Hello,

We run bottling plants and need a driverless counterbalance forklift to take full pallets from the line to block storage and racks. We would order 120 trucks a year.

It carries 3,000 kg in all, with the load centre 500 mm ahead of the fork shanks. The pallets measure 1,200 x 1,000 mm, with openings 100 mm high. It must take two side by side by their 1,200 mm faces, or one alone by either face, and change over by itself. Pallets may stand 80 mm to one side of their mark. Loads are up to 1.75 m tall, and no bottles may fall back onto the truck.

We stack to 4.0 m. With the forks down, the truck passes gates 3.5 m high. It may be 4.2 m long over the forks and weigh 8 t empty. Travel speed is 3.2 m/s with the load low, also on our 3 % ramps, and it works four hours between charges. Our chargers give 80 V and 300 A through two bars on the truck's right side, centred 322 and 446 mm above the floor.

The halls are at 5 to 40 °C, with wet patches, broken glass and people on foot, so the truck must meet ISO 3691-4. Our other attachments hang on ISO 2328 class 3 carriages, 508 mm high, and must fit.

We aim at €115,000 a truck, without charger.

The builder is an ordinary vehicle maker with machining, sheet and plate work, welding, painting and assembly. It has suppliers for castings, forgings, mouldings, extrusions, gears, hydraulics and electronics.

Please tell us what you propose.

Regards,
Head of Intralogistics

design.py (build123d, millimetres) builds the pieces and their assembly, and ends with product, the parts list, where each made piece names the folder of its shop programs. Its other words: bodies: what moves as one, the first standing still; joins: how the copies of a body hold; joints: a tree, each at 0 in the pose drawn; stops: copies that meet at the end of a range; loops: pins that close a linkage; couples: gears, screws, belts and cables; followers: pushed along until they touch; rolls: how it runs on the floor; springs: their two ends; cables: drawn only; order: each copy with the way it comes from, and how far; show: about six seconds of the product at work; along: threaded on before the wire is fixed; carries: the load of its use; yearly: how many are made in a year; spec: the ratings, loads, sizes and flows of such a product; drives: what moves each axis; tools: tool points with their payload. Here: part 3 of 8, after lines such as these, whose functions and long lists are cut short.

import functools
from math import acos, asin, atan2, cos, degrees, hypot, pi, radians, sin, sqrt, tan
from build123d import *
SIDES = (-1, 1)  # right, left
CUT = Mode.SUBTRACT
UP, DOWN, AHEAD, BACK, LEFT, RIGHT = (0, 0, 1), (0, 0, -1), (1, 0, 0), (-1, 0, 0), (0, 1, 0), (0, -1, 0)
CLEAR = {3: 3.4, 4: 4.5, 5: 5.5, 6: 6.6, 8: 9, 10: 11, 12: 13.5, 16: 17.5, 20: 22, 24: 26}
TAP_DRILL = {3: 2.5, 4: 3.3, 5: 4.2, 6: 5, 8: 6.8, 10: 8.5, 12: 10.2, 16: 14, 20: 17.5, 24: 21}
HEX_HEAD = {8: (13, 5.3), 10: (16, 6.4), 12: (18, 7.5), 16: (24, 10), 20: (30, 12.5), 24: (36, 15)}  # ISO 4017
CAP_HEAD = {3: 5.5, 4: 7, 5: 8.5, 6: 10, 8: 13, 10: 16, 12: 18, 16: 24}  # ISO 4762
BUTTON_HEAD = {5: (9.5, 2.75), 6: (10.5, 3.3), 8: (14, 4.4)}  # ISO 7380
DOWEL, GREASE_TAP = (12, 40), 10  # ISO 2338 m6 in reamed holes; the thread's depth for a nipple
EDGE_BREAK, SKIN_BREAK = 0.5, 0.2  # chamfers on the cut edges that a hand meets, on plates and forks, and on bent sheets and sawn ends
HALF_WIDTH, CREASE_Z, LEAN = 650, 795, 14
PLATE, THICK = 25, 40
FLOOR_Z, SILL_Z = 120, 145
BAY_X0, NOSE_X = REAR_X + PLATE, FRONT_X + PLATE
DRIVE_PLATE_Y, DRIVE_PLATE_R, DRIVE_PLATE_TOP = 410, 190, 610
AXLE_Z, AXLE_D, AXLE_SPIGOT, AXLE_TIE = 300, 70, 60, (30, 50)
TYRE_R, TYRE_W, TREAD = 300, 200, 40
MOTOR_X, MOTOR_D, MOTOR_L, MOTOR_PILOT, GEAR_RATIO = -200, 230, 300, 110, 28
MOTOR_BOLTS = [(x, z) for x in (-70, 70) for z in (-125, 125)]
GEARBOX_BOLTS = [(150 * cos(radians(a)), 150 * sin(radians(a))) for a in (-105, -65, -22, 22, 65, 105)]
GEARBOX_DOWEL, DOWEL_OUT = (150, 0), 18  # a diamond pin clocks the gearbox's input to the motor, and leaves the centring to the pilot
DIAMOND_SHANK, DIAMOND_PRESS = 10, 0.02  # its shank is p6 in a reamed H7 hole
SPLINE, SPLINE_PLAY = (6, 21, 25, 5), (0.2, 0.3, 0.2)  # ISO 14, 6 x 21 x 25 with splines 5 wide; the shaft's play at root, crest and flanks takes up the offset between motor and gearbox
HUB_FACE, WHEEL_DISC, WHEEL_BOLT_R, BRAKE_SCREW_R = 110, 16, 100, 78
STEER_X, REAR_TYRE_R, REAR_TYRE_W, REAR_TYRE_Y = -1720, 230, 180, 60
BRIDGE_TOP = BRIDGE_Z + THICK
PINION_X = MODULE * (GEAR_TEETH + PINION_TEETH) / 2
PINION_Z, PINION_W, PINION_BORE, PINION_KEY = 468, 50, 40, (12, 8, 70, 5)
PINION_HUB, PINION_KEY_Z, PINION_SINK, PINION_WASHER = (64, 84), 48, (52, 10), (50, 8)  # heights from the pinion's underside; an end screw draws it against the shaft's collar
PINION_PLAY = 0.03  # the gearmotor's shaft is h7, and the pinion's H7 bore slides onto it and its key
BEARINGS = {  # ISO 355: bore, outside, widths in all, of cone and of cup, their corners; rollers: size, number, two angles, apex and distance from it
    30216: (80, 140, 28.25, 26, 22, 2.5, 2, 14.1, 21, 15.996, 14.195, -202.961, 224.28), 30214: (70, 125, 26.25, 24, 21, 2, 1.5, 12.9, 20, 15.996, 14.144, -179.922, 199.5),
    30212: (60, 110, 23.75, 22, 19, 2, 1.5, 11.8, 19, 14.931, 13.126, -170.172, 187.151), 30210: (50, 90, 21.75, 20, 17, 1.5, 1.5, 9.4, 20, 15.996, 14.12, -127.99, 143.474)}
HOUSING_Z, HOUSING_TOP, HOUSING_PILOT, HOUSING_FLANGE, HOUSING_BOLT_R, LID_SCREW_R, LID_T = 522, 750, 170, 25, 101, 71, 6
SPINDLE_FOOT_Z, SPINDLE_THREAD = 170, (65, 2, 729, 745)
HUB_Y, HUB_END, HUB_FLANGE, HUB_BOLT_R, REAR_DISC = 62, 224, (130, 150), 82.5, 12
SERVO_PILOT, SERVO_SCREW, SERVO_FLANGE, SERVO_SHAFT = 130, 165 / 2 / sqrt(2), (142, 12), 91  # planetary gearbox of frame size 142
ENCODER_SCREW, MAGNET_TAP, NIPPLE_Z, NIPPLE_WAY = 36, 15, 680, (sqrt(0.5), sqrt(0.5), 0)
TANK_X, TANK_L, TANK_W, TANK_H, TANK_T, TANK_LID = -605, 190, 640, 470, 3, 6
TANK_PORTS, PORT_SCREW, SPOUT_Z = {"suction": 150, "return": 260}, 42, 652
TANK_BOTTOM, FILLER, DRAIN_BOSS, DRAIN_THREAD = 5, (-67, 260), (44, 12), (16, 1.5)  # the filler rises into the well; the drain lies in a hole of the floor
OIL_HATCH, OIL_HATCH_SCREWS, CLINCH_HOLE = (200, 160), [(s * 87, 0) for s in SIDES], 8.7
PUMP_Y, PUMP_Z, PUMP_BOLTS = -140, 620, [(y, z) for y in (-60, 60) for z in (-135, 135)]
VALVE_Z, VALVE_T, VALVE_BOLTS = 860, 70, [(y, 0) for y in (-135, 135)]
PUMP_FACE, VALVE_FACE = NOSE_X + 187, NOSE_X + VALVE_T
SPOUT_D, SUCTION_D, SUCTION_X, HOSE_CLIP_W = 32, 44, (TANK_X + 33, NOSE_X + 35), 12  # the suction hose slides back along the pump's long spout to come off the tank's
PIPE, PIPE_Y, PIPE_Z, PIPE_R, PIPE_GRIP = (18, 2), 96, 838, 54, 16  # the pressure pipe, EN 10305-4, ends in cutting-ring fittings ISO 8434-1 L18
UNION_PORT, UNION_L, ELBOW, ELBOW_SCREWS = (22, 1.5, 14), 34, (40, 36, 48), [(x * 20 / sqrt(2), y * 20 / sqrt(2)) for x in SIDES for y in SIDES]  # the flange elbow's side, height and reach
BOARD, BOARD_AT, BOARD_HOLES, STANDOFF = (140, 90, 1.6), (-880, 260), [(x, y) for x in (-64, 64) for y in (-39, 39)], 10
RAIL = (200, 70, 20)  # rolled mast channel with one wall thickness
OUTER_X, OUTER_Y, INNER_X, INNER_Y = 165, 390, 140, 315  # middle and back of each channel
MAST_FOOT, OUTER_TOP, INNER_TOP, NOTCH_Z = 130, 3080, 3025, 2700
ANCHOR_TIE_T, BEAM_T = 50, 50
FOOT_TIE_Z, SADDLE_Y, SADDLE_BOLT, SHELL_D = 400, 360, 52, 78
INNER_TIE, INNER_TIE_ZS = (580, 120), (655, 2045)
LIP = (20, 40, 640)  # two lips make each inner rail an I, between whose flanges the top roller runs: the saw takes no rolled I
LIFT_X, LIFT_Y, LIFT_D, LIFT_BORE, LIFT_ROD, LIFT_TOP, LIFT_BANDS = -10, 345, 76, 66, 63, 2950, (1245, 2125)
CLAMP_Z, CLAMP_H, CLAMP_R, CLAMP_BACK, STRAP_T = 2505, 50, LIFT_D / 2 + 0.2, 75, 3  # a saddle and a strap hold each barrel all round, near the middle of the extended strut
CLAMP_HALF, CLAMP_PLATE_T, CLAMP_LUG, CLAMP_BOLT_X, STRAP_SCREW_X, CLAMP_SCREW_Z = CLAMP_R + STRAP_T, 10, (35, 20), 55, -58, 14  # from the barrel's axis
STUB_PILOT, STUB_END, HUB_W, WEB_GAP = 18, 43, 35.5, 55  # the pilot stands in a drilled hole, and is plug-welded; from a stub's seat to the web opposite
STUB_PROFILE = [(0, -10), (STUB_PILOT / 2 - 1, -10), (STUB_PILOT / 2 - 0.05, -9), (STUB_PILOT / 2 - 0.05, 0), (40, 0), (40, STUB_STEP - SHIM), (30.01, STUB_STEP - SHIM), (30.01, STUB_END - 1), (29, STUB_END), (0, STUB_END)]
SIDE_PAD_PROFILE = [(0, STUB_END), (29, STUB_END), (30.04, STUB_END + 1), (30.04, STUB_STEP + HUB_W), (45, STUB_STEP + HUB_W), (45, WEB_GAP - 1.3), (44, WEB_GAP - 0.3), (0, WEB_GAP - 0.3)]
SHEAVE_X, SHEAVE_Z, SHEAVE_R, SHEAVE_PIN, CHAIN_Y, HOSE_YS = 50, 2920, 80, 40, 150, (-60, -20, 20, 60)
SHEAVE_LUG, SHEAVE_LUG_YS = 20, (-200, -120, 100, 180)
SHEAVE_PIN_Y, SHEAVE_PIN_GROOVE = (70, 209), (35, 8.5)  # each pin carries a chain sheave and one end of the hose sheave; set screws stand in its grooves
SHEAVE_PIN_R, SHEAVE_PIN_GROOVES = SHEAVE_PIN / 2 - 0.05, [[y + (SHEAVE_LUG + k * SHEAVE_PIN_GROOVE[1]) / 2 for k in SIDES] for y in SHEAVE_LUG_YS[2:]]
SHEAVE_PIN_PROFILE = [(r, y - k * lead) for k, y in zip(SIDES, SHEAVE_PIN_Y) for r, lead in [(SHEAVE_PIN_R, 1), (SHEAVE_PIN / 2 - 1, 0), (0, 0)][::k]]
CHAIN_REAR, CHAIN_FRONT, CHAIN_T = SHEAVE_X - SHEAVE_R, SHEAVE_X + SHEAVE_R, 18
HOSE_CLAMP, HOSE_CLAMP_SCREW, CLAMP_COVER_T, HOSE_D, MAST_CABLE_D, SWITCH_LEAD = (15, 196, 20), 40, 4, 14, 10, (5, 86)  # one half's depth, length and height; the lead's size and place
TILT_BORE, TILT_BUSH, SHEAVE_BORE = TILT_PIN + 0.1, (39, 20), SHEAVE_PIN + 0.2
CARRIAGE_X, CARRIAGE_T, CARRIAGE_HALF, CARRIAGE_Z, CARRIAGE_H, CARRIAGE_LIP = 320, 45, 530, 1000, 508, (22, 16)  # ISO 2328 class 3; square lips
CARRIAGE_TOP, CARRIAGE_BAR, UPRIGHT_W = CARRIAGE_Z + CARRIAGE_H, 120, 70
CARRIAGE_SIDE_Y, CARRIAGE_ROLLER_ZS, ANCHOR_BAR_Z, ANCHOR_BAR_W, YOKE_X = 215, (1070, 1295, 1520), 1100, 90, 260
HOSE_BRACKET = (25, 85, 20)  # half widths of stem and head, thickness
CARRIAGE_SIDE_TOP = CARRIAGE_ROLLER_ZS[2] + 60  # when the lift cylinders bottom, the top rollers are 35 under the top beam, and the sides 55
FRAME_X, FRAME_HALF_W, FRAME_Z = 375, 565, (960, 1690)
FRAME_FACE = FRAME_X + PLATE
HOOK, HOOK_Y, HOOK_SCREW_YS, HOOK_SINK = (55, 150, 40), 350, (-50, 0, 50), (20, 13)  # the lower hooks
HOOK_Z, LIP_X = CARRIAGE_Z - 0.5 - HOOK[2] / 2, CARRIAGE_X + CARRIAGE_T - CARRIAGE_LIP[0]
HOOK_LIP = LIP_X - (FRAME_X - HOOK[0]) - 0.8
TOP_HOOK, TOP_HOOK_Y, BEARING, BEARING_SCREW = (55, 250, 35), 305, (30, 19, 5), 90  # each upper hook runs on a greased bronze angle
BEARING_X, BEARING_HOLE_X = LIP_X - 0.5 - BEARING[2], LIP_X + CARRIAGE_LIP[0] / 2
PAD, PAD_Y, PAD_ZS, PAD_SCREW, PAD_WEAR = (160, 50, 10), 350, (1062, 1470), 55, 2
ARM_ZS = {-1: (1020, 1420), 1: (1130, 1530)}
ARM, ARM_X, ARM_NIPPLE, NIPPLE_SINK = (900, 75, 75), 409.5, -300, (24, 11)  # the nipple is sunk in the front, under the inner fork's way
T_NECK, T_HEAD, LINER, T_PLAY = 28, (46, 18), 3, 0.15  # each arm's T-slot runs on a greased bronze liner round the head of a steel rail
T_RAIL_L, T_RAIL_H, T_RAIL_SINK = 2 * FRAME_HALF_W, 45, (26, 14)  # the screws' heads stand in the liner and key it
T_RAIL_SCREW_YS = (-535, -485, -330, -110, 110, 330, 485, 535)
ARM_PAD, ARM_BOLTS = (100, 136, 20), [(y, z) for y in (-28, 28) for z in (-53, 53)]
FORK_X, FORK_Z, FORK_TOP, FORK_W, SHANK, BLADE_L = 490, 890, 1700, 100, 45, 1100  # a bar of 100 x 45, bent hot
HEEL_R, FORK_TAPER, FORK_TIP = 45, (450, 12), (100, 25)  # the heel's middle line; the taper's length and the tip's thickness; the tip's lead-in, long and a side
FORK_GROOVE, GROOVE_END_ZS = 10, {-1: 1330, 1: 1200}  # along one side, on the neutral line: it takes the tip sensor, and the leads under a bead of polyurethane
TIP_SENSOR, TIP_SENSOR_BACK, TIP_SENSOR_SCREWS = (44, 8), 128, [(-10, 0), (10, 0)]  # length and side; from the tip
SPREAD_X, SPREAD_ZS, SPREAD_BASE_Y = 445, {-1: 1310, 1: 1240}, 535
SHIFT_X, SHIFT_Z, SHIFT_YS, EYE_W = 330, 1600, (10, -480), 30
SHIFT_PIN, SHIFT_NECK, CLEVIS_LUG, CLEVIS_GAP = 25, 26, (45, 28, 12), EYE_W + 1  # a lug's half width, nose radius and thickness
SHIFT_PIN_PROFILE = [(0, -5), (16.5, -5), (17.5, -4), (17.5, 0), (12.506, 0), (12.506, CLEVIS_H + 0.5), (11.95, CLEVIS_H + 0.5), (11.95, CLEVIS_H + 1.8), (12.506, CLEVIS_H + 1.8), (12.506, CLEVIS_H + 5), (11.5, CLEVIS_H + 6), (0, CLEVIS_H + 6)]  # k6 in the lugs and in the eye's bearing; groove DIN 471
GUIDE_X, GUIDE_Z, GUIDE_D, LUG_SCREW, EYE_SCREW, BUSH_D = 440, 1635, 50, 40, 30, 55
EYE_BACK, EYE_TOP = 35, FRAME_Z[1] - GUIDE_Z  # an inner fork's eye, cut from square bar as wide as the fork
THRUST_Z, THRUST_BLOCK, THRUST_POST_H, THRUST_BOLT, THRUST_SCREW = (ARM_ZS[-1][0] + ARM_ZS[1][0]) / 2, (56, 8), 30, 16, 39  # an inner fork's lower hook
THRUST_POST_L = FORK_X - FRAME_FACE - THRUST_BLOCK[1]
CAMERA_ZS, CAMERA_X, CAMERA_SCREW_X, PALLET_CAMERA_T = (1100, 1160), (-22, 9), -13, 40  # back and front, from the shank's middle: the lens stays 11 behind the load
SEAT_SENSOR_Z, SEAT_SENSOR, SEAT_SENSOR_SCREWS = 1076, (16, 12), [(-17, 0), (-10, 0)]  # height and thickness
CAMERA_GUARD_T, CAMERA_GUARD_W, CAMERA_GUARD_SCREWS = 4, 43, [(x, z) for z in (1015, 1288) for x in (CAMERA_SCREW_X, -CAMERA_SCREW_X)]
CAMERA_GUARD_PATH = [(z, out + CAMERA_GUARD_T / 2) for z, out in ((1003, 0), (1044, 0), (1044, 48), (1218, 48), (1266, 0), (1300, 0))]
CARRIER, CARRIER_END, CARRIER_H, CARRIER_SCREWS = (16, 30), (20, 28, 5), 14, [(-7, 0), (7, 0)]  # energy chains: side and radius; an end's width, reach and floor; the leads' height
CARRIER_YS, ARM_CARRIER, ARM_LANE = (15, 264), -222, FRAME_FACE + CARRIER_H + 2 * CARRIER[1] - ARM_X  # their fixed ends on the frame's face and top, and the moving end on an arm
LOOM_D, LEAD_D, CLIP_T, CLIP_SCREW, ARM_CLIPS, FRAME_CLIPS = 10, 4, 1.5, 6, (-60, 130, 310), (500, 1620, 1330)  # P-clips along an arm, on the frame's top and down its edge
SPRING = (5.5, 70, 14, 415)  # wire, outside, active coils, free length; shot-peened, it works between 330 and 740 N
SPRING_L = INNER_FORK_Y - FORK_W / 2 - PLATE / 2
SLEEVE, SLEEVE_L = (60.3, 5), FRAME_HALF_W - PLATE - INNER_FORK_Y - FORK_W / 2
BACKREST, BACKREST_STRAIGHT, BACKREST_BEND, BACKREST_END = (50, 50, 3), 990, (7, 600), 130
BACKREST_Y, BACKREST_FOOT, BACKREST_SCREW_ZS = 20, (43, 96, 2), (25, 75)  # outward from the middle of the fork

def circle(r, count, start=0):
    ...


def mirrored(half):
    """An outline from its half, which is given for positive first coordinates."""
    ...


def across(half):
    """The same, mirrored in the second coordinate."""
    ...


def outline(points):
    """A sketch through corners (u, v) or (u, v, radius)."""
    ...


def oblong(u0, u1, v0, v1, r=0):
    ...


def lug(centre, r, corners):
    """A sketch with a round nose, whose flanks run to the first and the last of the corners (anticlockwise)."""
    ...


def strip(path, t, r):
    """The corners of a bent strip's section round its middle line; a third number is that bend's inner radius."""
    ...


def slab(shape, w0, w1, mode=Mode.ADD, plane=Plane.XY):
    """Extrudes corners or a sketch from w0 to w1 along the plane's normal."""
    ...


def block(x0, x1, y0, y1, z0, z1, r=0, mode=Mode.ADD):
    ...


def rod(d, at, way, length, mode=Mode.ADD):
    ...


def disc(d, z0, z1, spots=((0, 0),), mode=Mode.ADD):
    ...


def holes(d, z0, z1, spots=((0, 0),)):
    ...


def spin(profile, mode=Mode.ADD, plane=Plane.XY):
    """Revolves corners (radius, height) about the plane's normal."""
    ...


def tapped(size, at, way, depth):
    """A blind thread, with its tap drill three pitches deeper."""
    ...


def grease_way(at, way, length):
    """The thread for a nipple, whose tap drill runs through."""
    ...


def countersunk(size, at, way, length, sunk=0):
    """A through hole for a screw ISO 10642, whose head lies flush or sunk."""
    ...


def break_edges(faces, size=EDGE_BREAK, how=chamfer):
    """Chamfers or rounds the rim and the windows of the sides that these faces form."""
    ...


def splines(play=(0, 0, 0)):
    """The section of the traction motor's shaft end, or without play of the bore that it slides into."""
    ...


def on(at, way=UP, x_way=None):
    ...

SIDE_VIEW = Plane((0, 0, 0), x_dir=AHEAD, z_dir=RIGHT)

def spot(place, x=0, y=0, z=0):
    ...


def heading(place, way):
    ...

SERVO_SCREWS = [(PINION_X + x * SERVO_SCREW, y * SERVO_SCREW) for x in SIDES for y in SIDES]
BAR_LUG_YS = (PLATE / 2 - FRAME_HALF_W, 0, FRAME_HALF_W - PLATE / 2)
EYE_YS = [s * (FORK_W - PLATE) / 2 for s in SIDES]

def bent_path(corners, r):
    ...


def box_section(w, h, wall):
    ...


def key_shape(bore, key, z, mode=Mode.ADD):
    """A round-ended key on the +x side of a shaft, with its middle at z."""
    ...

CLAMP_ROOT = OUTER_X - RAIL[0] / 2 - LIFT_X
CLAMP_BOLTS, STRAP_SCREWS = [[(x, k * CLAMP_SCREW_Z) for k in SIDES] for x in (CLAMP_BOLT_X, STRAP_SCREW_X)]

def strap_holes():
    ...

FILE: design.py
def make_cylinder_guide():
    """The saddle behind a lift barrel, whose axis is z."""
    with BuildPart() as part:
        block(-CLAMP_BACK, -CLAMP_R / 2, -CLAMP_R, CLAMP_R, -CLAMP_H / 2, CLAMP_H / 2)
        holes(2 * CLAMP_R, -CLAMP_H, CLAMP_H)
        strap_holes()
    return part.part


def make_guide_strap():
    with BuildPart() as part:
        for r, mode in ((CLAMP_HALF, Mode.ADD), (CLAMP_R, CUT)):
            disc(2 * r, -CLAMP_H / 2, CLAMP_H / 2, mode=mode)
            block(-CLAMP_BACK, 0, -r, r, -CLAMP_H / 2, CLAMP_H / 2, mode=mode)
        strap_holes()
    return part.part


def make_guide_plate():
    """Carries saddle and strap; it is bolted tight where the barrel stands with the mast lowered."""
    with BuildPart() as part:
        block(-CLAMP_BACK, CLAMP_ROOT - 4, -CLAMP_H / 2 - 5, CLAMP_H / 2 + 5, 0, CLAMP_PLATE_T, 5)
        holes(CLEAR[10], 0, CLAMP_PLATE_T, CLAMP_BOLTS)
        holes(8, 0, CLAMP_PLATE_T, STRAP_SCREWS)
    return part.part


def make_guide_lug():
    reach, t = CLAMP_LUG
    with BuildPart() as part:
        block(CLAMP_ROOT - reach, CLAMP_ROOT, -CLAMP_H / 2 - 5, CLAMP_H / 2 + 5, -t, 0)
        holes(10, -t, 0, CLAMP_BOLTS)
    return part.part


def make_roller_stub():
    with BuildPart() as part:
        spin(STUB_PROFILE)
    return part.part


def make_side_pad():
    """Stands in a roller's hub, and takes the side thrust on the rail's greased web."""
    with BuildPart() as part:
        spin(SIDE_PAD_PROFILE)
    return part.part


def make_inner_tie():
    with BuildPart() as part:
        block(-INNER_TIE[0] / 2, INNER_TIE[0] / 2, 0, INNER_TIE[1], 0, PLATE, 10)
        break_edges(part.faces().filter_by(Plane.XY))
    return part.part


def make_top_beam():
    """It is welded through to the whole section of both inner rails; between the lips it leaves the top rollers their way."""
    rear, front, track, edge = LIFT_X - 42, INNER_X + RAIL[0] / 2, RAIL[0] / 2 - LIP[0], INNER_Y + LIP[1]
    with BuildPart() as part:
        slab(across([(rear, LIFT_Y + 40, 20), (INNER_X - track, LIFT_Y + 40, 25), (INNER_X - track, INNER_Y, 5), (INNER_X + track, INNER_Y, 5), (INNER_X + track, edge), (front, edge), (front, 225), (150, 190, 30)]), 0, BEAM_T)
        holes(CLEAR[16], 0, BEAM_T, [(LIFT_X, s * LIFT_Y) for s in SIDES])
        break_edges(part.faces().filter_by(Plane.XY))
    return part.part


def make_sheave_lug():
    high = INNER_TOP - SHEAVE_Z
    with BuildPart() as part:
        slab(lug((0, 0), 45, [(70, high), (-70, high)]), 0, SHEAVE_LUG)
        holes(SHEAVE_BORE, 0, SHEAVE_LUG)
        rod(8, (0, 0, SHEAVE_LUG / 2), RIGHT, 46, CUT)
    return part.part


def make_sheave_pin():
    with BuildPart() as part:
        spin(SHEAVE_PIN_PROFILE)
        for span in SHEAVE_PIN_GROOVES:
            spin(oblong(SHEAVE_PIN_GROOVE[0] / 2, SHEAVE_PIN, *span), CUT)
    return part.part


# ---------------------------------------------------------------- Carriage

def make_carriage_side():
    low, high = CARRIAGE_ROLLER_ZS[0] - 90, SHIFT_Z + 40
    lip = CARRIAGE_LIP[1] + 6
    with BuildPart() as part:
        slab([(70, low, 40), (260, low), (CARRIAGE_X, CARRIAGE_Z + lip), (CARRIAGE_X, CARRIAGE_TOP - lip), (YOKE_X + 32, CARRIAGE_TOP + 10), (YOKE_X + 32, high), (YOKE_X - 8, high), (YOKE_X - 8, CARRIAGE_SIDE_TOP, 15), (70, CARRIAGE_SIDE_TOP, 40)], 0, PLATE)
        holes(STUB_PILOT, 0, PLATE, [(INNER_X, z) for z in CARRIAGE_ROLLER_ZS])
    return part.part


def make_carriage_bar():
    """Its lip ends on y = 0, and its rear face lies on z = 0."""
    lip, high = CARRIAGE_LIP
    with BuildPart() as part:
        block(-CARRIAGE_HALF, CARRIAGE_HALF, -CARRIAGE_BAR, 0, 0, CARRIAGE_T)
        block(-CARRIAGE_HALF, CARRIAGE_HALF, -high, 0, 0, CARRIAGE_T - lip, mode=CUT)
    return part.part


def make_carriage_upright():
    with BuildPart() as part:
        block(-UPRIGHT_W / 2, UPRIGHT_W / 2, CARRIAGE_BAR, CARRIAGE_H - CARRIAGE_BAR, 0, CARRIAGE_T)
    return part.part


def make_anchor_bar():
    with BuildPart() as part:
        block(-ANCHOR_BAR_W / 2, ANCHOR_BAR_W / 2, -CARRIAGE_SIDE_Y, CARRIAGE_SIDE_Y, 0, THICK)
        holes(CLEAR[20], 0, THICK, [(0, s * CHAIN_Y) for s in SIDES])
    return part.part


def make_carriage_yoke():
    with BuildPart() as part:
        block(-CARRIAGE_SIDE_Y, CARRIAGE_SIDE_Y, -110, 35, 0, PLATE)
    return part.part


def make_clevis_lug():
    """Two on the yoke and two on the handler's frame hold the eyes of the shift cylinder in double shear. Each pair is drilled and reamed in line after welding."""
    half, nose, t = CLEVIS_LUG
    root = FRAME_X - SHIFT_X
    with BuildPart() as part:
        slab(lug((0, 0), nose, [(root, -half), (root, half)]), 0, t)
        holes(SHIFT_PIN, 0, t)
    return part.part


def make_shift_pin():
    with BuildPart() as part:
        spin(SHIFT_PIN_PROFILE)
    return part.part


HOSE_BRACKET_Z = CARRIAGE_TOP - CARRIAGE_BAR - HOSE_BRACKET[2]


def make_hose_bracket():
    """Carries the clamp of the hoses that come down from the sheave."""
    (stem, head, t), seat = HOSE_BRACKET, CHAIN_FRONT + HOSE_CLAMP[0]
    with BuildPart() as part:
        slab(across([(seat, head), (seat + 30, head, 10), (seat + 50, stem, 15), (CARRIAGE_X + 35, stem)]), 0, t)
        for s in SIDES:
            tapped(6, (seat, s * HOSE_CLAMP_SCREW, t / 2), AHEAD, 18)
    return part.part


# ---------------------------------------------------------------- Two-pallet handler

HANDLER_VALVE_Z, HANDLER_VALVE_SCREWS = 1275, (-60, 60)
JUNCTION, JUNCTION_Z, JUNCTION_SCREWS = (130, 60, 45), 1165, (-56, 56)


def frame_carriers(s):
    """On the handler's frame, the fixed ends of the energy chains of the outer and the inner fork on side s."""
    return [on((-s * CARRIER_YS[0], ARM_ZS[s][s < 0] + s * (ARM[1] / 2 + CARRIER_H), PLATE), UP, (-s, 0, 0)), on((s * CARRIER_YS[1], FRAME_Z[1], PLATE / 2), LEFT, (-s, 0, 0))]


def frame_clips(s):
    return [on((s * FRAME_CLIPS[0], FRAME_Z[1], PLATE / 2), LEFT, UP), *[on((s * FRAME_HALF_W, z, PLATE / 2), (s, 0, 0), UP) for z in FRAME_CLIPS[1:]]]


ARM_CARRIER_SEAT = on((ARM_CARRIER, ARM[1] / 2, ARM_LANE), LEFT, BACK)
ARM_CLIP_SEATS = [on((x, ARM[1] / 2, ARM_LANE - 10), LEFT, DOWN) for x in ARM_CLIPS]


def lead_fixings(carriers, clips):
    for seat in [carrier * Pos(*p) for carrier in carriers for p in CARRIER_SCREWS] + clips:
        tapped(4, spot(seat), heading(seat, DOWN), 10)


def make_handler_frame():
    with BuildPart() as part:
        block(-FRAME_HALF_W, FRAME_HALF_W, *FRAME_Z, 0, PLATE, 10)
        for s in SIDES:
            block(s * 80, s * 410, 1180, 1370, 0, PLATE, 20, CUT)
        break_edges(part.faces().filter_by(Plane.XY))
        holes(16, 0, PLATE, [(y, z) for zs in ARM_ZS.values() for z in zs for y in T_RAIL_SCREW_YS])
        holes(12, 0, PLATE, [(s * HOOK_Y + y, HOOK_Z) for s in SIDES for y in HOOK_SCREW_YS])
        holes(6, 0, PLATE, [(s * PAD_Y + k * PAD_SCREW, z) for z in PAD_ZS for s in SIDES for k in SIDES])
        holes(20, 0, PLATE, [(-s * SPREAD_BASE_Y, SPREAD_ZS[s]) for s in SIDES])
        holes(6, 0, PLATE, [(0, HANDLER_VALVE_Z + z) for z in HANDLER_VALVE_SCREWS] + [(y, JUNCTION_Z) for y in JUNCTION_SCREWS])
        for y in BAR_LUG_YS:
            for k in SIDES:
                countersunk(10, (y, GUIDE_Z + k * LUG_SCREW, 0), UP, PLATE)
        for s in SIDES:
            lead_fixings(frame_carriers(s), frame_clips(s))
    return part.part


def make_carriage_hook():
    """Its z runs from its rear face to the handler's frame; the lip hangs toward -y."""
    deep, length, high = HOOK
    with BuildPart() as part:
        block(-length / 2, length / 2, -high / 2, high / 2, 0, deep)
        block(-length / 2, length / 2, -high / 2 - CARRIAGE_LIP[1] + 1, 0, 0, HOOK_LIP)
        holes(CLEAR[12], 0, deep, [(y, 0) for y in HOOK_SCREW_YS])
        holes(HOOK_SINK[0], 0, HOOK_SINK[1], [(y, 0) for y in HOOK_SCREW_YS])
    return part.part


TOP_HOOK_LIP, BEARING_HOLE = BEARING_X - FRAME_X + TOP_HOOK[0], BEARING_HOLE_X - BEARING_X


def make_top_hook():
    """Its x runs along the carriage bar and its y toward the handler's frame, from the corner in which the bearing lies."""
    deep, length, high = TOP_HOOK
    with BuildPart() as part:
        block(-length / 2, length / 2, -TOP_HOOK_LIP, deep - TOP_HOOK_LIP, 0, high)
        block(-length / 2, length / 2, -TOP_HOOK_LIP, 0, -BEARING[1], 0)
        grease_way((0, BEARING_HOLE, high), DOWN, high)
        for k in SIDES:
            tapped(6, (k * BEARING_SCREW, BEARING_HOLE, 0), UP, 15)
    return part.part


def bearing_outline():
    deep, high, t = BEARING
    return [(0, 0), (deep, 0), (deep, -t), (t, -t), (t, -high), (0, -high)]


def make_hook_bearing():
    half, t = TOP_HOOK[1] / 2, BEARING[2]
    with BuildPart() as part:
        slab(bearing_outline(), -half, half, plane=Plane.YZ)
        holes(TAP_DRILL[8], -t, 0, [(0, BEARING_HOLE)])
        for k in SIDES:
            countersunk(6, (k * BEARING_SCREW, BEARING_HOLE, -t), UP, t, 1)
    return part.part


def make_slide_pad():
    length, high, t = PAD
    with BuildPart() as part:
        block(-length / 2, length / 2, -high / 2, high / 2, 0, t, 5)
        for k in SIDES:
            countersunk(6, (k * PAD_SCREW, 0, 0), UP, t, PAD_WEAR)
    return part.part


T_NECK_H = T_RAIL_H - T_HEAD[1]


def make_t_rail():
    with BuildPart() as part:
        slab(mirrored([(T_NECK / 2, 0), (T_NECK / 2, T_NECK_H), (T_HEAD[0] / 2, T_NECK_H), (T_HEAD[0] / 2, T_RAIL_H)]), -T_RAIL_L / 2, T_RAIL_L / 2, plane=Plane.YZ)
        holes(CLEAR[16], 0, T_RAIL_H, [(x, 0) for x in T_RAIL_SCREW_YS])
        holes(T_RAIL_SINK[0], T_RAIL_H - T_RAIL_SINK[1], T_RAIL_H, [(x, 0) for x in T_RAIL_SCREW_YS])
    return part.part


def liner_outline():
    """Across, and out from the frame: a C round the rail's head."""
    lip, inner, outer = T_NECK / 2 + 0.5, T_HEAD[0] / 2 + 0.1, T_HEAD[0] / 2 + LINER
    return mirrored([(inner, T_RAIL_H), (inner, T_NECK_H - 0.2), (lip, T_NECK_H - 0.2), (lip, T_NECK_H - LINER), (outer, T_NECK_H - LINER), (outer, T_RAIL_H + LINER)])


def make_rail_liner():
    with BuildPart() as part:
        slab(liner_outline(), -T_RAIL_L / 2, T_RAIL_L / 2, plane=Plane.YZ)
        holes(CAP_HEAD[16] + 0.5, T_RAIL_H, T_RAIL_H + LINER, [(x, 0) for x in T_RAIL_SCREW_YS])
    return part.part


SLOT_NECK, SLOT_W = T_NECK + 2, T_HEAD[0] + 2 * (LINER + T_PLAY)
T_SLOT = (FRAME_FACE + T_NECK_H - LINER - T_PLAY - ARM_X, FRAME_FACE + T_RAIL_H + LINER + T_PLAY - ARM_X)
PAD_SEAT = FORK_X - ARM_PAD[2] - ARM_X


def make_arm_bar():
    """The pad is welded into the step at its +x end."""
    length, high, deep = ARM
    with BuildPart() as part:
        block(-length / 2, length / 2, -high / 2, high / 2, 0, deep)
        slab(mirrored([(SLOT_NECK / 2, 0), (SLOT_NECK / 2, T_SLOT[0]), (SLOT_W / 2, T_SLOT[0]), (SLOT_W / 2, T_SLOT[1])]), -length / 2, length / 2, CUT, Plane.YZ)
        block(length / 2 - ARM_PAD[0], length / 2, -high / 2, high / 2, PAD_SEAT, deep, mode=CUT)
        holes(NIPPLE_SINK[0], deep - NIPPLE_SINK[1], deep, [(ARM_NIPPLE, 0)])
        grease_way((ARM_NIPPLE, 0, deep - NIPPLE_SINK[1]), DOWN, deep - NIPPLE_SINK[1] - T_SLOT[1])
        lead_fixings([ARM_CARRIER_SEAT], ARM_CLIP_SEATS)
    return part.part


def make_arm_pad():
    w, h, t = ARM_PAD
    with BuildPart() as part:
        block(-w / 2, w / 2, -h / 2, h / 2, 0, t, 6)
        holes(CLEAR[12], 0, t, ARM_BOLTS)
    return part.part


def make_thrust_post():
    """Reaches from an inner fork's back between the lower arms; its z runs toward the fork."""
    with BuildPart() as part:
        block(-FORK_W / 2, FORK_W / 2, -THRUST_POST_H / 2, THRUST_POST_H / 2, 0, THRUST_POST_L)
        for k in SIDES:
            holes(CLEAR[12], 0, THRUST_POST_L, [(k * THRUST_BOLT, 0)])
            holes(HOOK_SINK[0], 0, HOOK_SINK[1], [(k * THRUST_BOLT, 0)])
            tapped(8, (k * THRUST_SCREW, 0, 0), UP, 21)
    return part.part


def make_thrust_block():
    """Bears on the frame under load; when the tip is pushed up, it catches behind the arms."""
    high, t = THRUST_BLOCK
    with BuildPart() as part:
        block(-FORK_W / 2, FORK_W / 2, -high / 2, high / 2, 0, t, 6)
        for k in SIDES:
            countersunk(8, (k * THRUST_SCREW, 0, 0), UP, t, 1)
    return part.part


def make_bar_lug():
    back = FRAME_FACE - GUIDE_X
    with BuildPart() as part:
        slab(across([(back, 55), (back + 35, 55, 20), (41, 30, 24)]), 0, PLATE)
        holes(GUIDE_D, 0, PLATE)
        for k in SIDES:
            tapped(10, (back, k * LUG_SCREW, PLATE / 2), AHEAD, 22)
        rod(8, (0, 0, PLATE / 2), AHEAD, 42, CUT)
    return part.part


EYE_CARRIER_SEAT = on((FRAME_X + PLATE / 2 + 2 * CARRIER[1] - GUIDE_X, EYE_TOP, 0), LEFT, UP)


def make_fork_eye():
    """One bore, made from the milled foot, takes a bush at each end."""
    front, half = FORK_X - GUIDE_X, FORK_W / 2
    with BuildPart() as part:
        block(-EYE_BACK, front, EYE_TOP - FORK_W, EYE_TOP, -half, half)
        holes(BUSH_D, -half, half)
        for k in SIDES:
            for y in EYE_YS:
                tapped(10, (front, k * EYE_SCREW, y), BACK, 22)
        lead_fixings([EYE_CARRIER_SEAT], [])
    return part.part


GUIDE_BAR_D = GUIDE_D - 0.1  # before the chrome
GUIDE_BAR_END = [(GUIDE_BAR_D / 2, FRAME_HALF_W - 1.5), (GUIDE_BAR_D / 2 - 0.4, FRAME_HALF_W), (0, FRAME_HALF_W)]
GUIDE_BAR_PROFILE = [(r, -z) for r, z in GUIDE_BAR_END[::-1]] + GUIDE_BAR_END


def make_guide_bar():
    with BuildPart() as part:
        spin(GUIDE_BAR_PROFILE)
    return part.part

def make_stop_sleeve():
    with BuildPart() as part:
        disc(SLEEVE[0], 0, SLEEVE_L)
        holes(SLEEVE[0] - 2 * SLEEVE[1], 0, SLEEVE_L)
    return part.part


def make_fork_spring():
    with BuildPart() as part:
        disc(SPRING[1], 0, SPRING_L)
        holes(SPRING[1] - 2 * SPRING[0], 0, SPRING_L)
    return part.part


SPACER_PROFILE = [(10.5, 0), (30, 0), (30, 14), (21, 14), (21, EYE_W), (10.5, EYE_W)]


def make_eye_spacer():
    with BuildPart() as part:
        spin(SPACER_PROFILE)
    return part.part


FORK_L, FORK_H = SHANK + BLADE_L, FORK_TOP - FORK_Z
HEEL = HEEL_R + SHANK / 2
FORK_OUTLINE = [(0, 0, HEEL), (FORK_L - FORK_TAPER[0], 0), (FORK_L, SHANK - FORK_TAPER[1]), (FORK_L, SHANK), (SHANK, SHANK, HEEL - SHANK), (SHANK, FORK_H), (0, FORK_H)]
FORK_TOOLING = [(11, FORK_H - 170), (FORK_L - FORK_TAPER[0] - 20, 11)]  # on the side that the load compresses, far from the heel: two holes hold the fork on the mill
TIP_RISE = degrees(atan2((SHANK - FORK_TAPER[1]) / 2, FORK_TAPER[0]))


def groove_side(s):
    """The way along a fork's z to its groove: outward on an outer fork, to the right on an inner one."""
    return -s or 1


def groove_path(s):
    return [(SHANK / 2, GROOVE_END_ZS[s] - FORK_Z if s else FORK_H + FORK_GROOVE), (SHANK / 2, SHANK / 2), (FORK_L - FORK_TAPER[0], SHANK / 2), (FORK_L, SHANK - FORK_TAPER[1] / 2)]


def tip_seat(s):
    """On the groove's floor; its x points out of the tip."""
    k = groove_side(s)
    return Pos(*groove_path(s)[-1]) * Rot(0, 0, TIP_RISE) * on((-TIP_SENSOR_BACK, 0, k * (FORK_W / 2 - FORK_GROOVE)), (0, 0, k), AHEAD)


def make_fork(s):
    """The outer fork of side s, or with 0 an inner fork, with the heel at the origin. Its z runs across the truck, toward the right."""
    (lead, aside), half = FORK_TIP, FORK_W / 2
    groove = sorted(groove_side(s) * z for z in (half - FORK_GROOVE, half))
    lips = [Plane.XY.offset(groove_side(s) * (half + w / 2 - FORK_GROOVE / 2 - EDGE_BREAK)) * outline(strip(groove_path(s), w, HEEL_R - w / 2)) for w in (FORK_GROOVE - 1, FORK_GROOVE + 2)]
    with BuildPart() as part:
        slab(FORK_OUTLINE, -half, half)
        for k in SIDES:
            slab([(FORK_L - lead, k * half), (FORK_L, k * half), (FORK_L, k * (half - aside))], -SHANK, 0, CUT, SIDE_VIEW)
        break_edges(part.faces().filter_by(lambda face: abs(face.normal_at().Z) > 0.9))
        holes(CLEAR[8], -half, half, FORK_TOOLING)
        slab(strip(groove_path(s), FORK_GROOVE, HEEL_R - FORK_GROOVE / 2), *groove, CUT)
        loft(lips, ruled=True, mode=CUT)
        for p in TIP_SENSOR_SCREWS:
            tapped(3, spot(tip_seat(s), *p), heading(tip_seat(s), DOWN), 9)
        for k in [s] if s else SIDES:
            tapped(20, (SHANK / 2, FORK_H, -k * BACKREST_Y), RIGHT, 28)
        if s:
            for z in ARM_ZS[s]:
                for y, up in ARM_BOLTS:
                    tapped(12, (0, z + up - FORK_Z, y), AHEAD, 23)
            tapped(20, (0, SPREAD_ZS[s] - FORK_Z, 0), AHEAD, 24)
            holes(FORK_GROOVE, *groove, groove_path(s)[:1])
            for size, depth, spots in ((6, 12, [(CAMERA_SCREW_X, z) for z in CAMERA_ZS]), (5, 10, CAMERA_GUARD_SCREWS), (3, 9, [(x, SEAT_SENSOR_Z) for x, _ in SEAT_SENSOR_SCREWS])):
                for x, z in spots:
                    tapped(size, (SHANK / 2 + x, z - FORK_Z, -s * half), (0, 0, s), depth)
        else:
            for k in SIDES:
                tapped(12, (0, THRUST_Z - FORK_Z, k * THRUST_BOLT), AHEAD, 24)
                for y in EYE_YS:
                    countersunk(10, (SHANK, GUIDE_Z + k * EYE_SCREW - FORK_Z, y), BACK, SHANK)
    return part.part


def make_right_outer_fork():
    return make_fork(-1)


def make_left_outer_fork():
    return make_fork(1)


def make_inner_fork():
    return make_fork(0)


def make_camera_guard():
    """Bridges the camera and the seat sensor on an outer fork's side, and meets a load 10 ahead of them."""
    with BuildPart() as part:
        slab(strip(CAMERA_GUARD_PATH, CAMERA_GUARD_T, CAMERA_GUARD_T), -CAMERA_GUARD_W / 2, CAMERA_GUARD_W / 2, plane=Plane.YZ)
        holes(CLEAR[5], 0, CAMERA_GUARD_T, CAMERA_GUARD_SCREWS)
    return part.part


def make_backrest_foot():
    """One bolt clamps it onto the fork's top; the tube slides over it, and is screwed against its back."""
    size, high, r = BACKREST_FOOT
    with BuildPart() as part:
        block(-size / 2, size / 2, -size / 2, size / 2, 0, high, r)
        holes(CLEAR[20], 0, high)
        for z in BACKREST_SCREW_ZS:
            rod(8, (0, 0, z), BACK, size, CUT)
    return part.part


BACKREST_TIP = Pos(-BACKREST_BEND[1], 0, BACKREST_STRAIGHT) * Rot(0, -BACKREST_BEND[0], 0) * Pos(BACKREST_BEND[1], 0, BACKREST_END)


def make_backrest():
    angle, r = BACKREST_BEND
    section = box_section(*BACKREST)
    path = bent_path([(0, 0, 0), (0, 0, BACKREST_STRAIGHT + r * tan(radians(angle / 2))), BACKREST_TIP.position], r)
    with BuildPart() as part:
        sweep(section, path)
        for z in BACKREST_SCREW_ZS:
            rod(CLEAR[8], (0, 0, z), BACK, BACKREST[0], CUT)
    return part.part


# ---------------------------------------------------------------- Standard parts

def hexagon(flats):
    with BuildSketch() as sketch:
        RegularPolygon(flats / 2, 6, major_radius=False)
    return sketch.sketch


def make_hex_bolt(size, length):
    with BuildPart() as part:
        slab(hexagon(HEX_HEAD[size][0]), 0, HEX_HEAD[size][1])
        disc(size, -length, 0)
    return part.part


def make_cap_screw(size, length):
    with BuildPart() as part:
        disc(CAP_HEAD[size], 0, size)
        disc(size, -length, 0)
        slab(hexagon(0.8 * size), 0.45 * size, size, CUT)
    return part.part


def make_button_screw(size, length):
    d, h = BUTTON_HEAD[size]
    with BuildPart() as part:
        spin([(0, -length), (size / 2, -length), (size / 2, 0), (d / 2, 0), (d / 2, 0.2 * h), (0.38 * d, 0.7 * h), (0.2 * d, h), (0, h)])
        slab(hexagon(0.6 * size), 0.4 * h, h, CUT)
    return part.part


def make_countersunk_screw(size, length):
    with BuildPart() as part:
        spin([(0, -length), (size / 2, -length), (size / 2, -0.62 * size), (1.12 * size, 0), (0, 0)])
        slab(hexagon(0.6 * size), -0.4 * size, 0, CUT)
    return part.part


def make_set_screw(size, length):
    with BuildPart() as part:
        disc(size, -length, 0)
        slab(hexagon(size / 2), -size / 2, 0, CUT)
    return part.part


def make_nut(size, flats, height):
    with BuildPart() as part:
        slab(hexagon(flats), 0, height)
        holes(size, 0, height)
    return part.part


def make_clinch_nut():
    with BuildPart() as part:
        spin([(3, -0.9), (CLINCH_HOLE / 2, -0.9), (CLINCH_HOLE / 2, 0), (5.5, 0), (5.5, 4), (3, 4)])
    return part.part


def make_ring(bore, outside, height):
    with BuildPart() as part:
        spin(oblong(bore / 2, outside / 2, 0, height))
    return part.part


def make_lock_nut(size, outside, height):
    with BuildPart() as part:  # DIN 981
        spin(oblong(size / 2, outside / 2, 0, height))
        with PolarLocations(outside / 2, 4):
            Box(6, 7, 2 * height, mode=CUT)
    return part.part


def make_circlip(groove, t, lug_h, back, gap):
    """DIN 471, sprung into its groove."""
    inner, eye, wide = groove / 2, 2.5, 5
    apart = gap / 2 + wide / 2
    with BuildPart() as part:
        with BuildSketch() as flat:
            with Locations((0, 0.2 * back)):
                Circle(inner + 0.8 * back)
            with Locations((-apart, -0.6 * inner), (apart, -0.6 * inner)):
                Rectangle(wide, inner + lug_h, align=(Align.CENTER, Align.MAX))
            Circle(inner + lug_h, mode=Mode.INTERSECT)
            Circle(inner, mode=CUT)
            Rectangle(gap, inner + 2 * lug_h, align=(Align.CENTER, Align.MAX), mode=CUT)
            fillet(flat.vertices(), 0.15 * back)
            with Locations([(s * apart, -sqrt((inner + lug_h - eye) ** 2 - apart ** 2)) for s in SIDES]):
                Circle(eye / 2, mode=CUT)
        extrude(amount=t)
    return part.part


def make_dowel():
    d, length = DOWEL
    with BuildPart() as part:
        spin([(0, 0), (0.4 * d, 0), (d / 2, 0.1 * d), (d / 2, length - 0.1 * d), (0.4 * d, length), (0, length)])
    return part.part


def make_diamond_pin():
    """Its shank is pressed in up to the shoulder. Its head is relieved toward x, and bears on two narrow lands."""
    d, length = DOWEL
    r, shoulder = (DIAMOND_SHANK + DIAMOND_PRESS) / 2, length - DOWEL_OUT
    with BuildPart() as part:
        spin([(0, 0), (r - 0.5, 0), (r, 1), (r, shoulder), (d / 2, shoulder), (d / 2, length - 0.1 * d), (0.4 * d, length), (0, length)])
        for s in SIDES:
            slab(across([(s * 0.375 * d, d / 12), (s * d / 8, d / 2), (s * d, d / 2)]), shoulder, length, CUT)
    return part.part


def make_screw_plug():
    with BuildPart() as part:  # DIN 908
        disc(21, 0, 3)
        disc(DRAIN_THREAD[0], -12, 0)
        slab(hexagon(8), -4.5, 3, CUT)
    return part.part


def make_key(bore, key):
    with BuildPart() as part:
        key_shape(bore, key, 0)
    return part.part


def make_bearing_cup(number):
    _, outside, _, _, width, _, corner, _, _, angle, _, apex, _ = BEARINGS[number]
    slope = tan(radians(angle))
    with BuildPart() as part:
        spin([(0.04 - apex * slope, 0), (outside / 2, 0, corner), (outside / 2, width), (0.04 + (width - apex) * slope, width)])
    return part.part


def make_bearing_cone(number):
    bore, outside, total, width, _, corner, _, roller, count, angle, lean, apex, reach = BEARINGS[number]
    half, long = radians(angle - lean), 0.68 * width
    low, high = total - 0.87 * width, total - 0.19 * width
    r_low, r_high = ((z - apex) * tan(radians(lean) - half) + 0.05 for z in (low, high))
    cage, flare = (bore + outside) / 4 + 0.2 * roller, 0.41 * width * tan(radians(lean))
    with BuildPart() as part:
        with Locations((0, 0, (low + high) / 2)):
            Cone(cage - flare, cage + flare, 0.82 * width)
            Cone(cage - flare - 0.12 * roller, cage + flare - 0.12 * roller, 0.82 * width, mode=CUT)
        with Locations(*[Rot(0, 0, 360 * k / count) * Pos(0, 0, apex) * Rot(0, lean, 0) * Pos(0, 0, reach) for k in range(count)]):
            Cone((reach - long / 2) * tan(half), (reach + long / 2) * tan(half), long)
        spin([(bore / 2, total - width), (r_low + 0.12 * roller, total - width), (r_low + 0.12 * roller, low), (r_low, low), (r_high, high),
              (r_high + 0.35 * roller, high), (r_high + 0.35 * roller, total), (bore / 2, total, corner)])
    return part.part


def make_shaft_seal(bore, outside, width):
    with BuildPart() as part:
        spin([(bore / 2, 0), (outside / 2, 0), (outside / 2, width), (outside / 2 - 3, width), (outside / 2 - 3, 3), (bore / 2 + 3, 3), (bore / 2 + 3, width - 3), (bore / 2, width - 3)])
    return part.part


def make_hub_cap():
    with BuildPart() as part:
        spin([(0, 6), (41, 6), (41, 0), (45.1, 0), (45.1, 8), (0, 8)])
    return part.part


def make_half_shell():
    reach = DRIVE_PLATE_Y - SADDLE_Y - 0.5
    with BuildPart() as part:
        spin([(AXLE_D / 2 + 0.02, 0), (SHELL_D / 2, 0), (SHELL_D / 2, THICK), (50, THICK), (50, reach), (AXLE_D / 2 + 0.02, reach)])
        block(-60, 60, -60, 0, 0, reach, mode=CUT)
    return part.part


def make_standoff():
    with BuildPart() as part:
        slab(hexagon(5.5), 0, STANDOFF)
        disc(3, -6, 0)
        holes(3, STANDOFF - 7, STANDOFF)
    return part.part


def make_grease_nipple():
    with BuildPart() as part:
        slab(hexagon(9), 0, 3)
        spin([(0, -5.5), (4, -5.5), (4, 0), (2.5, 3), (2.5, 6), (3.25, 7.5), (2, 9.5), (0, 9.5)])
    return part.part


def make_tube_plug():
    w, h, wall = BACKREST
    with BuildPart() as part:
        block(-w / 2, w / 2, -h / 2, h / 2, 0, 5, 1.5 * wall)
        block(wall - w / 2, w / 2 - wall, wall - h / 2, h / 2 - wall, -14, 0, wall)
    return part.part


# ---------------------------------------------------------------- Wheels and drives, bought

WHEEL_GAP = HALF_WIDTH - TYRE_W - DRIVE_PLATE_Y - PLATE


def make_tyre(r, z0, z1, tread):
    with BuildPart() as part:
        spin([(r - tread, z0), (r, z0, 14), (r, z1, 14), (r - tread, z1)])
    return part.part


def make_front_rim():
    r, z0, z1, face = TYRE_R - TREAD, WHEEL_GAP, WHEEL_GAP + TYRE_W, HUB_FACE + WHEEL_DISC
    with BuildPart() as part:
        spin([(75.1, HUB_FACE), (145, HUB_FACE), (r - 12, HUB_FACE + 30), (r - 12, z0), (r, z0), (r, z1), (r - 12, z1), (r - 18, face + 40, 10), (140, face), (75.1, face)])
        for a in range(0, 360, 45):
            slab([(135, face - 2), (r - 8, face + 25), (r - 8, z1 - 18)], -6, 6, plane=Plane(origin=(0, 0, 0), x_dir=(cos(radians(a + 22.5)), sin(radians(a + 22.5)), 0), z_dir=(sin(radians(a + 22.5)), -cos(radians(a + 22.5)), 0)))
        holes(CLEAR[16], HUB_FACE, face, circle(WHEEL_BOLT_R, 8))
    return part.part


def make_rear_rim():
    r, z0, z1, seat = REAR_TYRE_R - 35, REAR_TYRE_Y, REAR_TYRE_Y + REAR_TYRE_W, HUB_FLANGE[1]
    with BuildPart() as part:
        spin([(62.55, seat), (r - 10, seat), (r - 10, z0), (r, z0), (r, z1), (r - 10, z1), (r - 10, seat + REAR_DISC), (62.55, seat + REAR_DISC)])
        holes(CLEAR[12], seat, seat + REAR_DISC, circle(HUB_BOLT_R, 6))
    return part.part


def make_gearbox_housing():
    with BuildPart() as part:
        slab(lug((MOTOR_X, 0), 42, [(-140, -125), (-140, 125)]), 0, 62)
        spin([(0, -10), (29, -10), (29.985, -9), (29.985, 0), (DRIVE_PLATE_R, 0), (DRIVE_PLATE_R, 62), (140, 80), (0, 80)])
        spin([(0, 25), (176, 25), (176, 54), (80.1, 54), (80.1, 80), (0, 80)], CUT)
        holes(54, 25, 54, [(MOTOR_X, 0)])
        holes(36, 0, 25, [(MOTOR_X, 0)])
        holes(16, 0, 23, GEARBOX_BOLTS)
        holes(DOWEL[0] + 0.03, 0, DOWEL_OUT + 0.5, [GEARBOX_DOWEL])
    return part.part


def make_gearbox_hub():
    with BuildPart() as part:
        spin([(0, 25.2), (174.5, 25.2), (174.5, 53.8), (80, 53.8), (80, 81), (125, 81), (125, HUB_FACE), (75, HUB_FACE), (75, HUB_FACE + 30, 8), (45, HUB_FACE + 48, 30), (0, HUB_FACE + 48)])
        holes(16, 81, HUB_FACE, circle(WHEEL_BOLT_R, 8))
    return part.part


def make_gearbox_input():
    bore, mouth = splines(), SPLINE[2] / 2 + 1
    with BuildPart() as part:  # splined bore ISO 14, with a lead-in
        spin([(0, -15), (17.9, -15), (17.9, 25.2), (25, 25.2), (25, 53.8), (0, 53.8)])
        slab(bore, -15, 22, CUT)
        spin([(0, -15), (mouth, -15), (0, mouth - 15)], CUT)
    return part.part


def make_motor_stator():
    with BuildPart() as part:
        block(-100, 100, -150, 150, 0, 18, 30)
        spin([(0, -8), (MOTOR_PILOT / 2 - 0.03, -8), (MOTOR_PILOT / 2 - 0.03, 0), (100, 0), (100, 18), (MOTOR_D / 2, 30), (MOTOR_D / 2, MOTOR_L - 15), (100, MOTOR_L), (0, MOTOR_L)])
        block(-165, -100, -45, 45, 25, 125, 8)  # terminal box
        spin([(0, -8), (17.55, -8), (17.55, 60), (65.5, 60), (65.5, 240), (17.55, 240), (17.55, MOTOR_L), (0, MOTOR_L)], CUT)
        holes(CLEAR[12], 0, 18, MOTOR_BOLTS)
        holes(8, MOTOR_L - 18, MOTOR_L, circle(BRAKE_SCREW_R, 3))
    return part.part


def make_motor_rotor():
    shaft, nose = splines(SPLINE_PLAY), SPLINE[1] / 2 - 1
    with BuildPart() as part:  # its end, splined to ISO 14, is greased with MoS2 paste and slides into the gearbox's input
        slab(shaft, -45, -9)
        spin([(nose, -45), (2 * nose, -45), (2 * nose, nose - 45)], CUT)
        spin([(0, -9), (17.5, -9), (17.5, 60.2), (30, 60.2), (30, 75), (65, 75), (65, 225), (30, 225), (30, 239.8), (17.5, 239.8), (17.5, MOTOR_L + 25), (0, MOTOR_L + 25)])
    return part.part


def make_brake_magnet():
    with BuildPart() as part:
        spin([(68, 0), (90, 0), (90, 45), (22, 45), (22, 12), (68, 12)])
        holes(CLEAR[8], 0, 45, circle(BRAKE_SCREW_R, 3))
    return part.part


SERVO_PLUG = 90


def make_steering_motor():
    half, t = SERVO_FLANGE[0] / 2, SERVO_FLANGE[1]
    with BuildPart() as part:
        block(-half, half, -half, half, 0, t, 10)
        spin([(0, -15), (SERVO_PILOT / 2 - 0.03, -15), (SERVO_PILOT / 2 - 0.03, 0), (half, 0), (half, 175), (65, 175), (65, 345), (48, 345), (48, 380), (0, 380)])
        block(50, SERVO_PLUG, -20, 20, 270, 310, 5)  # plugs
        spin([(0, -15), (20.1, -15), (20.1, 30), (30, 30), (30, 50), (0, 50)], CUT)
        holes(CLEAR[10], 0, t, [(x - PINION_X, y) for x, y in SERVO_SCREWS])
    return part.part


def make_steering_output():
    r, seat, collar = PINION_BORE / 2, (PINION_BORE - PINION_PLAY) / 2, PINION_Z + PINION_HUB[1] - BRIDGE_TOP
    with BuildPart() as part:  # shaft h7, with a key DIN 6885 and a centre thread DIN 332-D
        spin([(0, -SERVO_SHAFT), (r - 1, -SERVO_SHAFT), (seat, 1 - SERVO_SHAFT), (seat, collar), (r + 5, collar), (r + 5, -15.5), (r, -15.5), (r, 30.2), (29, 30.2), (29, 49.8), (0, 49.8)])
        key_shape(PINION_BORE, PINION_KEY, PINION_Z + PINION_KEY_Z - BRIDGE_TOP, CUT)
        holes(12, -SERVO_SHAFT, 28 - SERVO_SHAFT)
    return part.part


def make_encoder_body():
    with BuildPart() as part:
        spin([(0, 0), (43, 0), (43, 4), (29, 4), (29, 45), (0, 45)])
        holes(CLEAR[5], 0, 4, circle(ENCODER_SCREW, 2, 90))
    return part.part


def make_encoder_magnet():
    with BuildPart() as part:
        slab(hexagon(13), 0, HOUSING_TOP + LID_T - SPINDLE_THREAD[3] - 1)
        disc(8, -12, 0)
    return part.part


# ---------------------------------------------------------------- Hydraulics, bought

def make_pump_motor():
    """Its foot lies on z = 0, and its shaft along x."""
    with BuildPart() as part:
        block(-130, 130, -150, 150, 0, 14, 10)
        block(-110, 110, -70, 70, 14, 50)
        spin([(0, -200), (100, -200), (120, -180), (120, 185), (90, 200), (0, 200)], plane=Plane((0, 0, 132), z_dir=AHEAD))
        block(-165, -80, 100, 160, 95, 170, 8)  # terminal box
        holes(CLEAR[12], 0, 14, PUMP_BOLTS)
    return part.part


PUMP_PORT_SCREWS = [(PIPE_Y - PUMP_Y + x, y) for x, y in ELBOW_SCREWS]


def make_gear_pump():
    with BuildPart() as part:
        rod(150, (200, 0, 132), AHEAD, 14)
        slab(oblong(-65, 65, 77, PUMP_FACE - NOSE_X, 30), 214, 350, plane=Plane.YZ)
        disc(SPOUT_D, -20, 90, [(TANK_PORTS["suction"] - PUMP_Y, SPOUT_Z - PUMP_Z)])
        holes(6, PUMP_FACE - NOSE_X - 13, PUMP_FACE - NOSE_X, PUMP_PORT_SCREWS)
    return part.part


def make_valve_block():
    with BuildPart() as part:
        block(-150, 150, -45, 45, 0, VALVE_T)
        for x in range(-126, 127, 36):
            rod(32, (x, 45, 35), LEFT, 60)  # solenoids
        holes(CLEAR[8], 0, VALVE_T, VALVE_BOLTS)
        holes(UNION_PORT[0], VALVE_T - UNION_PORT[2] - 3, VALVE_T, [(PIPE_Y, PIPE_Z - VALVE_Z)])
    return part.part


def make_pipe_union():
    with BuildPart() as part:
        disc(UNION_PORT[0], -UNION_PORT[2], UNION_L)
        slab(hexagon(27), 0, 9)
        slab(hexagon(32), UNION_L - 18, UNION_L)
        holes(PIPE[0], UNION_L - PIPE_GRIP, UNION_L)
        holes(PIPE[0] - 2 * PIPE[1], -UNION_PORT[2], UNION_L)
    return part.part


def make_flange_elbow():
    side, high, reach = ELBOW
    with BuildPart() as part:  # with its cutting ring and nut
        block(-side / 2, side / 2, -side / 2, side / 2, 0, high, 4)
        rod(26, (0, 0, high / 2), LEFT, reach)
        slab(hexagon(32), reach - 18, reach, plane=Plane((0, 0, high / 2), x_dir=AHEAD, z_dir=LEFT))
        rod(PIPE[0], (0, reach, high / 2), RIGHT, PIPE_GRIP, CUT)
        rod(PIPE[0] - 2 * PIPE[1], (0, reach, high / 2), RIGHT, reach, CUT)
        holes(16, 0, high / 2 + 9)
        holes(CLEAR[6], 0, high, ELBOW_SCREWS)
    return part.part


def make_hose_clip():
    with BuildPart() as part:
        disc(SUCTION_D + 1.6, 0, HOSE_CLIP_W)
        block(-11, 11, SUCTION_D / 2 - 2, SUCTION_D / 2 + 10, 0, HOSE_CLIP_W, 2)
        holes(SUCTION_D - 0.4, 0, HOSE_CLIP_W)
    return part.part


def make_tank_fitting(d, reach, cap=False):
    with BuildPart() as part:
        block(-36, 36, -PORT_SCREW - 10, PORT_SCREW + 10, 0, 6, 12)
        disc(62, 6, 66)
        if cap:  # it is unscrewed with a socket spanner, and brings the element out with it
            slab(hexagon(24), 66, 78)
        disc(d, -reach, 0)
        rod(SPOUT_D, (0, 0, SPOUT_Z - SILL_Z - TANK_H - TANK_LID), AHEAD, 60)
        holes(CLEAR[6], 0, 6, [(0, s * PORT_SCREW) for s in SIDES])
    return part.part


def make_filler():
    with BuildPart() as part:
        block(-26, 26, -PORT_SCREW - 10, PORT_SCREW + 10, 0, 6, 12)
        spin([(0, -150), (3, -150), (3, -20), (19, -20), (19, 0), (22, 0), (22, 150), (28, 150), (28, 185, 6), (0, 185)])
        holes(CLEAR[6], 0, 6, [(0, s * PORT_SCREW) for s in SIDES])
    return part.part


def make_lift_barrel():
    length = LIFT_TOP - FOOT_TIE_Z - THICK
    with BuildPart() as part:
        spin([(0, 24), (6, 24), (6, 0), (LIFT_D / 2, 0), (LIFT_D / 2, length - 50), (LIFT_D / 2 + 3, length - 50), (LIFT_D / 2 + 3, length),
              (LIFT_ROD / 2 + 0.05, length), (LIFT_ROD / 2 + 0.05, length - 150), (LIFT_BORE / 2, length - 150), (LIFT_BORE / 2, 39), (0, 39)])
        for z in LIFT_BANDS:
            spin(oblong(LIFT_D / 2, LIFT_D / 2 + 2, z - 10, z + 10))
    return part.part


def make_lift_rod():
    """A plunger, whose foot guides and stops it, and lets the oil past."""
    top = INNER_TOP - FOOT_TIE_Z - THICK
    with BuildPart() as part:
        spin([(0, 40), (LIFT_BORE / 2 - 0.05, 40), (LIFT_BORE / 2 - 0.05, 100), (LIFT_ROD / 2, 100), (LIFT_ROD / 2, top), (8, top), (8, top - 36), (0, top - 36)])
    return part.part
